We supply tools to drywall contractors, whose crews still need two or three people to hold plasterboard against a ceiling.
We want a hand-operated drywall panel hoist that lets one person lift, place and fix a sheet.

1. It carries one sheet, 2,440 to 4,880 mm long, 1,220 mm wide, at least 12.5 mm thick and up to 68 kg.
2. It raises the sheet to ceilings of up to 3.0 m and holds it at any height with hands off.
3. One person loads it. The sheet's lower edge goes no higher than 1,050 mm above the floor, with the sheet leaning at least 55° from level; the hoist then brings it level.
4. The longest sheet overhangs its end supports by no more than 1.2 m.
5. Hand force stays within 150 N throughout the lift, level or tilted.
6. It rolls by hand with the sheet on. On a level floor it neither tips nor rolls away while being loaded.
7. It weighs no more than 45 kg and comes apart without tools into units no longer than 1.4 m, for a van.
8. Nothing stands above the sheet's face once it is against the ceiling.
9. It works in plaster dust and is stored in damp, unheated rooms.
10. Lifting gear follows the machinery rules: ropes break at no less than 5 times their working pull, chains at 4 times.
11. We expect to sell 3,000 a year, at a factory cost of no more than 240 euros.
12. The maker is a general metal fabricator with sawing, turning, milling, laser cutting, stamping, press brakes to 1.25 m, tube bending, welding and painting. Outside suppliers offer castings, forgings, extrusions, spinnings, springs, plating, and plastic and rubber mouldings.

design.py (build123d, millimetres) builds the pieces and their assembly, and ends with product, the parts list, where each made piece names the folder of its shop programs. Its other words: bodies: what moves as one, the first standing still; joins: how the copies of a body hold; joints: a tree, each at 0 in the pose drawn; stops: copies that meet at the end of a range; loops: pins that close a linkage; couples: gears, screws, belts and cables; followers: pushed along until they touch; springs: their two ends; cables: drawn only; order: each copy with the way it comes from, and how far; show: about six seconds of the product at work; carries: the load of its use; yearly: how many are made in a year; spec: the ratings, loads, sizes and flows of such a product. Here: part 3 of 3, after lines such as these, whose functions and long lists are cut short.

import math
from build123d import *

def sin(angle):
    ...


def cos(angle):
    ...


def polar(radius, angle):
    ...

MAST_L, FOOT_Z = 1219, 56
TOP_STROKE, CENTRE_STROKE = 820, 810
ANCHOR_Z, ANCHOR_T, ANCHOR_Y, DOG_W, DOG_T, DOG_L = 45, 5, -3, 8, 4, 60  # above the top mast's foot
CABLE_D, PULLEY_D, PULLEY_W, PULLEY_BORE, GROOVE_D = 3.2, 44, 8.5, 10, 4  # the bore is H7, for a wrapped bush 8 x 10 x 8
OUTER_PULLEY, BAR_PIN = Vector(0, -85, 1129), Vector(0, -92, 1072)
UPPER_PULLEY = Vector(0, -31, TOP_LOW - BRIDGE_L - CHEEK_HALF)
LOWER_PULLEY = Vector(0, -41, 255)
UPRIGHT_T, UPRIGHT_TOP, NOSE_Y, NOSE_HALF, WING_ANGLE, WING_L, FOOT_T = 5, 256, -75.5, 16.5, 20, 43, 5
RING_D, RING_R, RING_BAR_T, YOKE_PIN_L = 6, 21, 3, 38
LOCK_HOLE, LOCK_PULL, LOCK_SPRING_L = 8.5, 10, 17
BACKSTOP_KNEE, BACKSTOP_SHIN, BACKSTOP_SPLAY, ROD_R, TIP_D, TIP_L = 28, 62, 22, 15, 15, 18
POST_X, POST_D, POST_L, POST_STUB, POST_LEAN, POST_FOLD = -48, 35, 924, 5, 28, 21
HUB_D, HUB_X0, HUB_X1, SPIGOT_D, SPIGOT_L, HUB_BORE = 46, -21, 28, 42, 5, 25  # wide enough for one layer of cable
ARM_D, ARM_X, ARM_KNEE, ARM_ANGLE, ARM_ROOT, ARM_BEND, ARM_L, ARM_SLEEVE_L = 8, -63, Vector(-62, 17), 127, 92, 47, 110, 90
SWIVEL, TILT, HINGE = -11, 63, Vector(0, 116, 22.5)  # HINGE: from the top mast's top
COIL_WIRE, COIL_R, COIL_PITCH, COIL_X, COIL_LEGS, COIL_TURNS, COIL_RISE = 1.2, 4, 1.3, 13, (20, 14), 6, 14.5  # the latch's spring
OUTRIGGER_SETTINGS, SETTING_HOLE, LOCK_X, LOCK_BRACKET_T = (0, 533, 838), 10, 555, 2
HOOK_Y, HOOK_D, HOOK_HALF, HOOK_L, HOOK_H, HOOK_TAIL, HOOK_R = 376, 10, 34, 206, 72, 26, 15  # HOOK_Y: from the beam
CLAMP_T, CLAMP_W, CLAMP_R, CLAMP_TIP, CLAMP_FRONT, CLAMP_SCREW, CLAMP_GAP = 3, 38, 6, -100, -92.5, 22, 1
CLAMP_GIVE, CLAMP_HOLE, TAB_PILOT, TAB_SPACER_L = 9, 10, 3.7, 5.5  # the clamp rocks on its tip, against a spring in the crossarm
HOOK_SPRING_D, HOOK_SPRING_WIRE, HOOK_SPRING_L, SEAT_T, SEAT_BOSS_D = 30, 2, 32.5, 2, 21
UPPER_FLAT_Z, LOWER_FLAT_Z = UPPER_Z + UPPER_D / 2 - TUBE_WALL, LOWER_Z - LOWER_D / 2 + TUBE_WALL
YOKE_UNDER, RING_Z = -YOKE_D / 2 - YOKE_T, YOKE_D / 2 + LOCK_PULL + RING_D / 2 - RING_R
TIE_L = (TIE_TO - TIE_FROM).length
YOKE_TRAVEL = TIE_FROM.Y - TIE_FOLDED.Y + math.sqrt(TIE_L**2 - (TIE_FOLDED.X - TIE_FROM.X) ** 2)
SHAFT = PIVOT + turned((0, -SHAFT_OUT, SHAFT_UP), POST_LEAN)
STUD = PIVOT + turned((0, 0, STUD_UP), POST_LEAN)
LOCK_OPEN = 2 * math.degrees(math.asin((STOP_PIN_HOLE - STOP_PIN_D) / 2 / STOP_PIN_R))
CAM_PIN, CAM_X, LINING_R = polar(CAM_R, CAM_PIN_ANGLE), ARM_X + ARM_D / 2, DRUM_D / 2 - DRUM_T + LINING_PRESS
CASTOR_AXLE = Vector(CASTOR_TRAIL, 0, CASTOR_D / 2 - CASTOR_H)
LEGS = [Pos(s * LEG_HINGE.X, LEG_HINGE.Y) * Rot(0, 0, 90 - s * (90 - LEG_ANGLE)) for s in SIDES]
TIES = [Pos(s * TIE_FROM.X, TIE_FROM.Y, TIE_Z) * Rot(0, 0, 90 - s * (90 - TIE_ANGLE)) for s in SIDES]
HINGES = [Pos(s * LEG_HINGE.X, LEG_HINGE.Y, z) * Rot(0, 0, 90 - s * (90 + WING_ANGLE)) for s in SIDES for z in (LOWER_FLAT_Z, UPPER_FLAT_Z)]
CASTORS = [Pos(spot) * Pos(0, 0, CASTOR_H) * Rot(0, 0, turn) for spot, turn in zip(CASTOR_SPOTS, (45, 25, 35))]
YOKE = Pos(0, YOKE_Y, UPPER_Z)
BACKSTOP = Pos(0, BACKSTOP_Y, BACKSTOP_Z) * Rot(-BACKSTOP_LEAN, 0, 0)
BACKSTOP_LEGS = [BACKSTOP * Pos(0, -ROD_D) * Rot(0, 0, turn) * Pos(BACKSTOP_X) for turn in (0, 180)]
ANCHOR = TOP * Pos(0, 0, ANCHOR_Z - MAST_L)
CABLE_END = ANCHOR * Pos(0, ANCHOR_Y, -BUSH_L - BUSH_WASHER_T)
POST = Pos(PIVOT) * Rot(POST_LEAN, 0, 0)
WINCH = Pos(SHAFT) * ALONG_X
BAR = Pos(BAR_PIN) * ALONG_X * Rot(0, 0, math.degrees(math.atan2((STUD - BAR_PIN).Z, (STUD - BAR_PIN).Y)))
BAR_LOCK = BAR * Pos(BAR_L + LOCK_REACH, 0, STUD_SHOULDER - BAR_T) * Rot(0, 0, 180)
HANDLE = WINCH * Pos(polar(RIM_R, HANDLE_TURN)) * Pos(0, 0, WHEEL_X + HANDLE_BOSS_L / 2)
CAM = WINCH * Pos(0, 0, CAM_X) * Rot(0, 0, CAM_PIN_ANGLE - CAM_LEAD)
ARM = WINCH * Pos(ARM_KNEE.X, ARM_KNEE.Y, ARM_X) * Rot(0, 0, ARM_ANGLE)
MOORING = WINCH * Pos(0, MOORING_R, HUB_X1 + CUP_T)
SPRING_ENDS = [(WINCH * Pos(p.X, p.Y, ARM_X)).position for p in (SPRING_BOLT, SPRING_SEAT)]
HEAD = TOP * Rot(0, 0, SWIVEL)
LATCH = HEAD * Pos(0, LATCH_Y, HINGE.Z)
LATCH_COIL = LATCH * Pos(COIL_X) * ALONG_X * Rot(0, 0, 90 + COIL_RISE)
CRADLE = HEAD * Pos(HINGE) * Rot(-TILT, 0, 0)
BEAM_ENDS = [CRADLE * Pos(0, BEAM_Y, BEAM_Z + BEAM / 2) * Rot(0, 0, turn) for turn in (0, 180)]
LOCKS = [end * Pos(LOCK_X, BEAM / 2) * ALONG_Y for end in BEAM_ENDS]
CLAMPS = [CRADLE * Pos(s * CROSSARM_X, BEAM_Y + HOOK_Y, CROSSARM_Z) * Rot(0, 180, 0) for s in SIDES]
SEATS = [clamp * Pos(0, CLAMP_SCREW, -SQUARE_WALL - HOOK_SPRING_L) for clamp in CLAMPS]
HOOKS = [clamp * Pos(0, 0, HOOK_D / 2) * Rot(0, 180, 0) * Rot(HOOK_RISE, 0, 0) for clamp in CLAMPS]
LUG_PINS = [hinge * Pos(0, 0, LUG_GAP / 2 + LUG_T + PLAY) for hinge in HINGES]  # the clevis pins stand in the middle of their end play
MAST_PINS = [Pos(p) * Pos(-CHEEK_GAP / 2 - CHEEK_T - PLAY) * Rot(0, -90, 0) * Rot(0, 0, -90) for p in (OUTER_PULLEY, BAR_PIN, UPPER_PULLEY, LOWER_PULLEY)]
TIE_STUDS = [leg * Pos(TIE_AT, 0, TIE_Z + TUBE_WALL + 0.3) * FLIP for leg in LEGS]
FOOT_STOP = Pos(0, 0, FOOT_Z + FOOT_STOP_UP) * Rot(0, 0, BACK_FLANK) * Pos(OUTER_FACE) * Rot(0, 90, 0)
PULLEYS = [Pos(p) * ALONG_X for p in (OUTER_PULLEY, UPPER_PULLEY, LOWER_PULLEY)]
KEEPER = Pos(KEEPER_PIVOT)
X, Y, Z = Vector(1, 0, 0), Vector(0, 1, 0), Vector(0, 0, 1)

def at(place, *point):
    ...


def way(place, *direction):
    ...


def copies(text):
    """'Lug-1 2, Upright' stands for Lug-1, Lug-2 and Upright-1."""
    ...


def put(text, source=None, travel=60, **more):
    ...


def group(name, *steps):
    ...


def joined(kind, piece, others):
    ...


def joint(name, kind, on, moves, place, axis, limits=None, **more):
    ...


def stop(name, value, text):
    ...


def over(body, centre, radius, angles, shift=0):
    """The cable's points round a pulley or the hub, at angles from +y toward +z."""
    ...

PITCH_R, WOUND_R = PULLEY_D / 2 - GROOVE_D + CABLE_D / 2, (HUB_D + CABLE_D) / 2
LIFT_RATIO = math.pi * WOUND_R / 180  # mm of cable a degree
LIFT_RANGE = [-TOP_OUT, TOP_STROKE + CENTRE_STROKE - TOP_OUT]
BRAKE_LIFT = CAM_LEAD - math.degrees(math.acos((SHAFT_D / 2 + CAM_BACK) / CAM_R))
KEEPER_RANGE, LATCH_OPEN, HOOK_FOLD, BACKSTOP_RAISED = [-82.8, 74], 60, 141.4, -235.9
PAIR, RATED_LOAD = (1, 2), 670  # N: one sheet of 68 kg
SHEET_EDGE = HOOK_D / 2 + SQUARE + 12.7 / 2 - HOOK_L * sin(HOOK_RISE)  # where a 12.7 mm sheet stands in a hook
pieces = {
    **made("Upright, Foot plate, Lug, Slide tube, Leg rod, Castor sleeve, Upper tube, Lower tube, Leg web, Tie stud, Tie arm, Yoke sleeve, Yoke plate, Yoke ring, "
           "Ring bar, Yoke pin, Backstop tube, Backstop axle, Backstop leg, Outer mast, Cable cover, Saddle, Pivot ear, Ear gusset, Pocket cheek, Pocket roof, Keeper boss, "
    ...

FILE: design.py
bodies = {
    "base": [],
    "yoke": "Yoke sleeve, Yoke plate, Spring plate, Yoke spacer-1 2, Yoke screw-1 2, Lock spring, Tie pin-1 2, Split pin-9 10, Tie washer-1 2",
    "ring": "Yoke ring, Ring bar, Yoke pin",
    "backstop": "Backstop axle, Backstop leg-1 2, Backstop tip-1 2",
    "frame": "Outer mast, Stop block-2, Foot stop screw, Cable cover, Saddle, Pivot ear-1 2, Ear gusset-1 2, Pocket cheek-1 2, Pocket roof, Keeper boss, Keeper screw, Wave washer, "
             "Clevis pin-5 6, Split pin-5 6, Post axle, Axle cap",
    "keeper": "Mast keeper",
    "centre mast": "Centre mast, Upper cheek-1 2, Lower cheek-1 2, Stop block, Mast stop screw, Clevis pin-7 8, Split pin-7 8",
    "top mast": "Top mast, Bridge, Post socket, Anchor, Stop dog, Anchor bush, Anchor washer, Cable stop",
    "post": "Post, Pivot tube, Post gusset, Winch bracket, Grip, Lock stud, Bar washer, Lock nut, Winch shaft, Shaft washer, Shaft nut, Bearing inner-1 2, "
            "Bearing spacer, Cam pin, Cam clip, Spring bolt, Nut-4, Brake spring",
    "bar": "Slide bar, Lock bolt, Lock nut-2",
    "bar lock": "Bar lock, Stop pin",
    "wheel": "Hub, Brake drum, Wheel cup, Spoke-1 2 3 4, Rim, Handle boss, Handle nut, Handle bolt, Bearing outer-1 2, Rope clip",
    "handle": "Handle, Handle washer",
    "brake": "Brake cam, Brake lining, Brake arm, Arm sleeve",
    "head": "Head, Head post, Head collar, Tilt pad, Latch bolt, Latch spring, Nut-3",
    "latch": "Latch",
    "cradle": "Beam, Divider, Centre box, Box side-1 2, Stop plate, Stop bolt-1 2, Beam gusset-1 2, Latch stud, Socket-1 2, Spring tab-1 2, Lock bracket-1 2, Lock spring-2 3, "
              "Tail stop-1 2, Crossarm-1 2, Taper plate-1 2, End cap-1 2 3 4, Tab spacer-1 2, Tab screw-1 2, Hook spring-1 2, "
              "Nut-1 2, Hinge pin, Axle cap-2",
}
joins = [  # welds are MIG fillets; the cable cover's seams are stitched, and the spring tabs spot-welded
    *joined("weld", "Upright", "Foot plate, Lug-1 2 3 4 5 6 7 8, Slide tube, Leg rod"),
    *joined("weld", "Castor sleeve", "Slide tube, Leg rod"), *joined("weld", "Leg rod", "Backstop tube"),
    *joined("weld", "Yoke sleeve", "Yoke plate"), *joined("weld", "Ring bar", "Yoke ring, Yoke pin"),
    *joined("weld", "Backstop axle", "Backstop leg-1 2"),
    *joined("weld", "Cable cover", "Outer mast, Pocket cheek-1 2, Keeper boss"), *joined("weld", "Pocket roof", "Pocket cheek-1 2"),
    *joined("weld", "Saddle", "Outer mast, Pivot ear-1 2, Ear gusset-1 2"), *joined("weld", "Outer mast", "Stop block-2"),
    *joined("weld", "Centre mast", "Stop block, Upper cheek-1 2, Lower cheek-1 2"),
    *joined("weld", "Top mast", "Bridge, Post socket, Anchor"), *joined("weld", "Anchor", "Stop dog"),
    *joined("weld", "Post", "Pivot tube, Post gusset, Winch bracket, Lock stud"), *joined("weld", "Pivot tube", "Post gusset"),
    *joined("weld", "Winch bracket", "Winch shaft, Cam pin"), *joined("weld", "Hub", "Brake drum, Wheel cup"),
    *joined("weld", "Wheel cup", "Spoke-1 2 3 4"), *joined("weld", "Rim", "Spoke-1 2 3 4, Handle boss"),
    *joined("weld", "Brake cam", "Brake arm"), *joined("weld", "Head post", "Head"), *joined("weld", "Head collar", "Head"),
    *joined("weld", "Beam", "Divider, Centre box, Beam gusset-1 2, Latch stud, Socket-1 2, Lock bracket-1 2, Tail stop-1 2"),
    *joined("press", "Post", "Grip"), *joined("press", "Brake arm", "Arm sleeve"), *joined("glue", "Brake cam", "Brake lining"),
    *joined("press", "Anchor bush", "Anchor, Cable stop"), *joined("press", "Hub", "Bearing outer-1 2"), *joined("press", "Bar lock", "Stop pin"),
    *joined("clamp", "Post axle", "Axle cap"), *joined("clamp", "Hinge pin", "Axle cap-2"), *joined("glue", "Head", "Tilt pad"),
]
joints = [
    joint("yoke lock", "slide", "yoke", "ring", YOKE, -Z, [0, LOCK_PULL]),
    joint("fold legs", "slide", "base", "yoke", YOKE, -Y, [0, YOKE_TRAVEL], after={"yoke lock": LOCK_PULL}, holds_by=copies("Yoke pin, Slide tube")),
    joint("backstop", "hinge", "base", "backstop", BACKSTOP, X, [BACKSTOP_RAISED, 0], holds_by="hand"),  # at 0 its tips touch the floor
    joint("seat", "slide", "base", "frame", Pos(0, 0, UPRIGHT_TOP), Z, [0, UPRIGHT_TOP - FOOT_Z], comes_out=True),
    # With the masts lowered and the cradle off, the keeper swings on to -90, over the top mast; its range is that beside the raised mast
    joint("keeper", "hinge", "frame", "keeper", KEEPER, X, KEEPER_RANGE, holds_by=copies("Wave washer, Mast keeper")),
    joint("centre lift", "slide", "frame", "centre mast", Pos(0, 0, FOOT_Z + MAST_L), Z, [0, CENTRE_STROKE]),
    joint("top lift", "slide", "frame", "top mast", Pos(0, 0, FOOT_Z + MAST_L), Z, LIFT_RANGE),  # it runs in the centre mast, but is counted from the frame
    joint("fold post", "hinge", "frame", "post", POST, -X, [0, POST_FOLD], after={"bar lock": LOCK_OPEN}, holds_by=copies("Bar lock, Lock stud")),
    joint("bar", "hinge", "frame", "bar", BAR, Z),
    joint("bar lock", "hinge", "bar", "bar lock", BAR_LOCK, Z, [0, LOCK_OPEN]),
    joint("crank", "hinge", "post", "wheel", WINCH, -Z, [lift / LIFT_RATIO for lift in LIFT_RANGE], holds_by=copies("Brake lining, Brake drum")),
    joint("handle", "hinge", "wheel", "handle", HANDLE, Z),
    joint("brake", "hinge", "post", "brake", WINCH * Pos(CAM_PIN), Z, [BRAKE_LIFT, 0]),
    joint("swivel", "hinge", "top mast", "head", HEAD, Z, lifts_off=True),
    joint("latch", "hinge", "head", "latch", LATCH, X, [0, LATCH_OPEN]),
    joint("tilt", "hinge", "head", "cradle", CRADLE, X, [0, TILT], after={"latch": LATCH_OPEN}, holds_by="hand"),  # level, the latch holds it; tilted, its weight
]
loops = [{"between": ["bar", "post"], "type": "slot", "at": STUD, "axis": X, "along": way(BAR, *X)}]
stops = [
    stop("yoke lock", 0, "Ring bar, Yoke plate"), stop("yoke lock", LOCK_PULL, "Yoke ring, Yoke sleeve"),
    stop("seat", 0, "Outer mast, Foot plate"), stop("centre lift", 0, "Centre mast, Foot stop screw"), stop("centre lift", CENTRE_STROKE, "Lower cheek, Pocket cheek"),
    stop("top lift", LIFT_RANGE[0], "Bridge, Upper cheek"),
    stop("brake", 0, "Brake lining, Brake drum"), stop("brake", BRAKE_LIFT, "Brake cam, Winch shaft"),
    *[stop("bar lock", end, "Stop pin, Slide bar") for end in (0, LOCK_OPEN)],
    stop("tilt", 0, "Stop plate, Head"), stop("tilt", TILT, "Centre box, Tilt pad"), stop("latch", 0, "Latch, Head"),
]
springs = [
    {"copy": "Lock spring-1", "from": ["yoke", at(YOKE, 0, 0, YOKE_UNDER - 20)], "to": ["ring", at(YOKE, 0, 0, YOKE_UNDER - RING_BAR_T)]},
    {"copy": "Brake spring-1", "from": ["post", SPRING_ENDS[0]], "to": ["brake", SPRING_ENDS[1]]},
    {"copy": "Latch spring-1", "from": ["head", at(LATCH_COIL, COIL_R, -COIL_LEGS[0], 0)], "to": ["latch", at(LATCH, COIL_X + COIL_TURNS * COIL_PITCH, -COIL_LEGS[1], COIL_R)]},
]
for i, castor, leg, pulley in zip((1, 2, 3), CASTORS, ("base", "leg 1", "leg 2"), PULLEYS):
    bodies |= {f"fork {i}": f"Castor fork-{i}", f"castor wheel {i}": f"Castor wheel-{i}", f"pulley {i}": f"Pulley-{i}, Pulley bush-{i}"}
    joins += joined("press", f"Pulley-{i}", f"Pulley bush-{i}")
    joints += [joint(f"castor {i}", "hinge", leg, f"fork {i}", castor, Z), joint(f"roll {i}", "hinge", f"fork {i}", f"castor wheel {i}", castor * Pos(CASTOR_AXLE), Y),
               joint(f"pulley {i}", "hinge", "centre mast" if i > 1 else "frame", f"pulley {i}", pulley, Z)]
for i, leg, tie, end, lock, clamp, seat, hook in zip(PAIR, LEGS, TIES, BEAM_ENDS, LOCKS, CLAMPS, SEATS, HOOKS):
    bodies |= {
        f"leg {i}": f"Upper tube-{i}, Lower tube-{i}, Leg web-{i}, Tie stud-{i}, Castor sleeve-{i + 1}, Castor stem-{i + 1}, Castor washer-{i + 1}, Castor nut-{i + 1}, "
                    f"Tie washer-{i + 2}, Split pin-{i + 10}, Vent plug-{i}",
        f"tie {i}": f"Tie arm-{i}",
        f"outrigger {i}": f"Outrigger-{i}, Tip block-{i}, Tip tube-{i}, End cap-{2 * i + 3} {2 * i + 4}",
        f"pin {i}": f"Lock pin-{i}, Lock clip-{i}, Lock sleeve-{i}",
        f"clamp {i}": f"Hook clamp-{i}, Clamp screw-{i}, Spring seat-{i}",
        f"hook {i}": f"Hook-{i}, Hook rod-{2 * i - 1} {2 * i}"}
    joins += [
        *joined("weld", f"Upper tube-{i}", f"Castor sleeve-{i + 1}, Leg web-{i}, Tie stud-{i}"), *joined("weld", f"Lower tube-{i}", f"Castor sleeve-{i + 1}, Leg web-{i}"),
        *joined("snap", f"Upper tube-{i}", f"Vent plug-{i}"), *joined("weld", f"Tip block-{i}", f"Outrigger-{i}, Tip tube-{i}"),
        *joined("weld", f"Box side-{i}", f"Centre box, Beam gusset-{i}"), *joined("weld", f"Pivot ear-{i}", f"Ear gusset-{i}"),
        *joined("weld", f"Crossarm-{i}", f"Taper plate-{i}"), *joined("weld", f"Socket-{i}", f"Spring tab-{i}"),
        *joined("snap", f"Taper plate-{i}", f"Spring tab-{i}"),  # the plate stands at the lip; under load it slides 2.5 on, into the wedge
        *joined("weld", f"Hook-{i}", f"Hook rod-{2 * i - 1} {2 * i}"), *joined("press", f"Backstop leg-{i}", f"Backstop tip-{i}"),
        *joined("press", f"Crossarm-{i}", f"End cap-{2 * i - 1} {2 * i}"), *joined("press", f"Tip tube-{i}", f"End cap-{2 * i + 3} {2 * i + 4}")]
    joints += [
        joint(f"leg {i}", "hinge", "base", f"leg {i}", leg * Pos(0, 0, UPPER_FLAT_Z), Z), joint(f"tie {i}", "hinge", "yoke", f"tie {i}", tie, Z),
        joint(f"pin {i}", "slide", "cradle", f"pin {i}", lock, Z, [0, LOCK_PULL]),
        joint(f"outrigger {i}", "slide", "cradle", f"outrigger {i}", end, X, [0, OUTRIGGER_SETTINGS[-1]], after={f"pin {i}": LOCK_PULL}, comes_out=True,
              holds_by=copies(f"Lock pin-{i}, Outrigger-{i}")),
        joint(f"clamp {i}", "hinge", "cradle", f"clamp {i}", clamp * Pos(0, CLAMP_TIP), X, [0, CLAMP_GIVE]),
        joint(f"hook {i}", "hinge", f"clamp {i}", f"hook {i}", hook, X, [0, HOOK_FOLD], holds_by="hand")]  # open or folded past centre, it lies on a stop
    loops += [{"between": [f"tie {i}", f"leg {i}"], "at": at(tie, TIE_L, 0, 0), "axis": Z}]
    stops += [stop(f"pin {i}", 0, f"Lock pin-{i}, Lock bracket-{i}"), stop(f"pin {i}", LOCK_PULL, f"Lock sleeve-{i}, Lock bracket-{i}"),
              stop(f"outrigger {i}", 0, f"Outrigger-{i}, Tail stop-{3 - i}"),
              stop(f"clamp {i}", 0, f"Hook rod-{2 * i - 1}, Crossarm-{i}"), stop(f"clamp {i}", CLAMP_GIVE, f"Spring seat-{i}, Crossarm-{i}"),
              stop(f"hook {i}", 0, f"Hook rod-{2 * i}, Hook clamp-{i}"), stop(f"hook {i}", HOOK_FOLD, f"Hook-{i}, Crossarm-{i}")]
    springs += [{"copy": f"Lock spring-{i + 1}", "from": [f"pin {i}", at(lock, 0, 0, 1.7)], "to": ["cradle", at(lock, 0, 0, 1.7 + LOCK_SPRING_L)]},
                {"copy": f"Hook spring-{i}", "from": [f"clamp {i}", at(seat)], "to": ["cradle", at(seat, 0, 0, HOOK_SPRING_L)]}]

CRADLE_X, CRADLE_Y, CRADLE_Z = (way(CRADLE, *axis) for axis in (X, Y, Z))
order = [
    group("yoke", put("Yoke sleeve"), put("Yoke plate", -Z)),
    group("plunger", put("Ring bar"), put("Yoke pin", Z)),
    group("centre leg", put("Slide tube"), put("@yoke", Y, 160), put("@plunger", -Z), put("Yoke ring", Z, 90)),
    put("Upright"), put("Lug-1 2 3 4", way(HINGES[0], *X)), put("Lug-5 6 7 8", way(HINGES[2], *X)),
    put("@centre leg", -Y), put("Leg rod", -Z), put("Foot plate", -Z), put("Castor sleeve", -Y),
    put("Backstop tube", X), put("Backstop axle", X, 80), put("Backstop leg", X), put("Backstop leg-2", -X),
    put("Lock spring", -Z), put("Yoke spacer-1 2", -Z), put("Spring plate", -Z), put("Yoke screw-1 2", -Z),
]
for i, leg, tie, foot in zip(PAIR, LEGS, TIES, BACKSTOP_LEGS):
    order += [
        group(f"leg {i}", put(f"Upper tube-{i}"), put(f"Tie stud-{i}", -Z), put(f"Leg web-{i}", -Z), put(f"Lower tube-{i}", -Z), put(f"Castor sleeve-{i + 1}", way(leg, *X))),
        put(f"@leg {i}", way(leg, *X)), put(f"Clevis pin-{2 * i - 1} {2 * i}", Z, 30), put(f"Split pin-{2 * i - 1} {2 * i}", way(LUG_PINS[2 * i - 1], *Y), 20),
        put(f"Tie arm-{i}", -Z, 18), put(f"Tie pin-{i}", Z, 30), put(f"Tie washer-{i} {i + 2}", -Z, 15),
        put(f"Split pin-{i + 8}", way(tie, *Y), 20), put(f"Split pin-{i + 10}", way(TIE_STUDS[i - 1], *Y), 20),
        put(f"Vent plug-{i}", -Z, 15), put(f"Backstop tip-{i}", way(foot, sin(BACKSTOP_SPLAY), 0, -cos(BACKSTOP_SPLAY)), 20)]
order += [put(f"Castor stem-{i}, Castor fork-{i}, Castor wheel-{i}", -Z, 120) for i in (1, 2, 3)]
order += [
    put("Castor washer-1 2 3", Z), put("Castor nut-1 2 3", Z),
    group("outer mast", put("Outer mast"), put("Cable cover", -Y), put("Saddle", -Y), put("Pivot ear", X), put("Pivot ear-2", -X),
          put("Ear gusset-1 2", Z), put("Pocket cheek-1 2", -Y), put("Pocket roof", Z), put("Keeper boss", X), put("Stop block-2", way(FOOT_STOP, *Z))),
    group("top mast", put("Top mast"), put("Post socket", Z, 100), put("Bridge", -Y), put("Anchor", -Z),
          put("Stop dog", -Y), put("Anchor bush", -Z), put("Anchor washer", -Z), put("Cable stop", -Z)),  # the rope is bought with its button, and threaded by its plain end
    *[group(f"pulley {i}", put(f"Pulley-{i}"), put(f"Pulley bush-{i}", X, 20)) for i in (1, 2, 3)],
    group("masts", put("Centre mast"), put("Upper cheek-1 2, Lower cheek-1 2, Stop block", -Y), put("@top mast", Z, 1000), put("Mast stop screw", -Y),
          put("@pulley 2", -Y), put("@pulley 3", -Y), put("Clevis pin-7 8", -X), put("Split pin-7 8", way(MAST_PINS[0], *Y), 20),
          put("@outer mast", Z, 1600), put("Foot stop screw", way(FOOT_STOP, *Z)), put("@pulley 1", -Y), put("Clevis pin-5", -X), put("Split pin-5", way(MAST_PINS[0], *Y), 20),
          put("Mast keeper", X), put("Wave washer", X), put("Keeper screw", X)),
    group("wheel", put("Hub"), put("Brake drum", -X), put("Wheel cup", X), put("Spoke-1 2 3 4", X), put("Rim", X), put("Handle boss", X),
          put("Bearing inner, Bearing outer", -X), put("Bearing spacer", X, 90), put("Bearing inner-2, Bearing outer-2", X)),
    group("brake", put("Brake cam"), put("Brake arm", -X), put("Brake lining", way(CAM, *X)), put("Arm sleeve", way(ARM, *polar(1, ARM_BEND)), 100)),
    group("bar lock", put("Bar lock"), put("Stop pin", X)),
    group("bar", put("Slide bar"), put("@bar lock", -X), put("Lock bolt", -X), put("Lock nut-2", X)),
    group("winch", put("Post"), put("Pivot tube", X, 150), put("Post gusset", X), put("Lock stud", X), put("Winch bracket", -X), put("Winch shaft", X), put("Cam pin", -X),
          put("Grip", way(POST, *Z), 170), put("@brake", X), put("Cam clip", -Z, 20), put("Spring bolt", X), put("Nut-4", -X), put("Brake spring", X),
          put("@bar", X), put("Bar washer", X), put("Lock nut", X),
          put("@wheel", X, 100), put("Shaft washer", X), put("Shaft nut", X)),
    put("@masts", Z, 300), put("@winch", -Y, 150), put("Post axle", -X, 170), put("Axle cap", X),
    put("Clevis pin-6", -X), put("Split pin-6", way(MAST_PINS[0], *Y), 20), put("Rope clip", X),
    group("handle", put("Handle bolt"), put("Handle", -X, 150), put("Handle washer", -X), put("Handle nut", -X)), put("@handle", X),
    group("head", put("Head"), put("Head post", -Z, 130), put("Head collar", -Z, 100), put("Tilt pad", Z),
          put("Latch spring", way(HEAD, *-Y)), put("Latch", way(HEAD, *-Y)), put("Latch bolt", -CRADLE_X, 80), put("Nut-3", CRADLE_X)),
]
cradle = [
    put("Beam"), put("Divider", CRADLE_X, 1200), put("Centre box", -CRADLE_Z), put("Box side", CRADLE_X), put("Box side-2", -CRADLE_X),
    put("Beam gusset", CRADLE_X - CRADLE_Z), put("Beam gusset-2", -CRADLE_X - CRADLE_Z),
    put("Latch stud, Lock bracket-2", -CRADLE_Y), put("Lock bracket", CRADLE_Y), put("Socket-1 2", CRADLE_Z), put("Spring tab-1 2", -CRADLE_Y),
    put("Tail stop-1 2", -CRADLE_Z), put("Stop plate", -CRADLE_Z), put("Stop bolt-1 2", -CRADLE_Z), put("Nut-1 2", path=[CRADLE_Z * 15, CRADLE_Y * -90]),
    put("@head", way(HEAD, *-Y), 120), put("Hinge pin", -CRADLE_X, 90), put("Axle cap-2", CRADLE_X)]

for i, end, lock in zip(PAIR, BEAM_ENDS, LOCKS):
    order += [
        group(f"outrigger {i}", put(f"Outrigger-{i}"), put(f"Tip block-{i}", CRADLE_Z), put(f"Tip tube-{i}", CRADLE_Z),
              put(f"End cap-{2 * i + 3}", way(end, *Y)), put(f"End cap-{2 * i + 4}", way(end, *-Y))),
        group(f"spring {i}", put(f"Lock spring-{i + 1}"), put(f"Lock sleeve-{i}", way(lock, *-Z))),
        group(f"hook {i}", put(f"Hook-{i}"), put(f"Hook rod-{2 * i - 1} {2 * i}", CRADLE_Z),
              put(f"Hook clamp-{i}", turn={"at": HOOKS[i - 1].position, "axis": CRADLE_X, "angle": -90}, path=[CRADLE_Y * (CLAMP_GAP - HOOK_D), CRADLE_Z * 60])),
        group(f"seat {i}", put(f"Spring seat-{i}"), put(f"Hook spring-{i}", -CRADLE_Z)),
        group(f"crossarm {i}", put(f"Crossarm-{i}"), put(f"Taper plate-{i}", -CRADLE_Z), put(f"@seat {i}", CRADLE_Y, 80),
              put(f"@hook {i}", path=[CRADLE_Z * -3, CRADLE_Y * 200]), put(f"Tab spacer-{i}", -CRADLE_Z), put(f"Tab screw-{i}, Clamp screw-{i}", -CRADLE_Z),
              put(f"End cap-{2 * i - 1}", CRADLE_Y), put(f"End cap-{2 * i}", -CRADLE_Y))]
    cradle += [put(f"@outrigger {i}", way(end, *X), 1200), put(f"@spring {i}", -CRADLE_Z),
               put(f"Lock pin-{i}", way(lock, *Z)), put(f"Lock clip-{i}", way(lock, *-Y), 20)]
order += [group("cradle", *cradle), put("@cradle", Z, 100), *[put(f"@crossarm {i}", path=[CRADLE_Y * -70, CRADLE_Z * 60]) for i in PAIR]]

product = {
    "name": "Drywall panel hoist",
    "yearly": 3000,
    "pieces": pieces,
    "bodies": {name: copies(text) if text else [] for name, text in bodies.items()},
    "joins": joins,
    "joints": joints,
    "stops": stops,
    "loops": loops,
    "springs": springs,
    "followers": [{"joint": "centre lift", "between": ["Mast stop screw-1", "Stop dog-1"], "toward": -1}],
    "couples": [{"follows": "top lift", "drive": "crank", "ratio": LIFT_RATIO, "cable": True}],  # the hub takes one layer of cable, so the ratio stays the same
    "cables": [{"d": CABLE_D, "finish": "steel", "through": [  # galvanised aircraft-grade 7 x 19 rope, breaking at about 8.9 kN
        *[["wheel", at(MOORING, 0, -CABLE_D, z), X] for z in (2, 10)], ["wheel", at(MOORING, 0, -CABLE_D / 2, 24), Z],
        *[["wheel", at(MOORING, 0, 0, z), -X] for z in (10, -5.5)],
        *over("wheel", SHAFT + X * (HUB_X1 - 3), WOUND_R + 1, range(135, 216, 40)),
        *over("post", SHAFT + X * (HUB_X1 - 4), WOUND_R, range(-1180, 306, 45), -0.42),  # these turns lie on the hub and go round with it
        *over("frame", OUTER_PULLEY, PITCH_R, (125, 62, 0)),
        *over("centre mast", LOWER_PULLEY, PITCH_R, (180, 270, 360)),
        *over("centre mast", UPPER_PULLEY, PITCH_R, (180, 90, 0)),
        ["top mast", at(ANCHOR, 0, ANCHOR_Y, ANCHOR_T), -Z], *[["top mast", at(CABLE_END, 0, 0, -z), -Z] for z in (0.5, 6, 14)]]}],
    "order": order,
    "show": [{"move": {"latch": LATCH_OPEN}, "seconds": 0.5}, {"move": {"tilt": TILT}, "seconds": 1.5}, {"move": {"latch": 0}, "seconds": 0.5},
             {"move": {"crank": LIFT_RANGE[1] / LIFT_RATIO}, "seconds": 3.5, "steady": True}],
    "carries": [{"on": copies("Crossarm-1 2"), "newtons": RATED_LOAD}],  # on a level floor only
    "spec": {"grams": 45000, "work": [{"drive": "crank", "by": "arm", "out": "top lift", "travel": TOP_STROKE + CENTRE_STROKE, "newtons": RATED_LOAD}],
             "loads": [{"on": "Hook-1", "newtons": RATED_LOAD * sin(TILT) / 2, "way": CRADLE_Y, "at": at(HOOKS[0], 0, HOOK_L, SHEET_EDGE)},
                       # a sheet stood upright in the hooks, before it is leaned back; it rocks the clamps to their stops
                       {"on": "Hook-2", "newtons": RATED_LOAD / 2, "way": way(CRADLE, 0, sin(TILT + CLAMP_GIVE), -cos(TILT + CLAMP_GIVE)), "at": at(HOOKS[1], 0, HOOK_L, HOOK_R)}]},
}
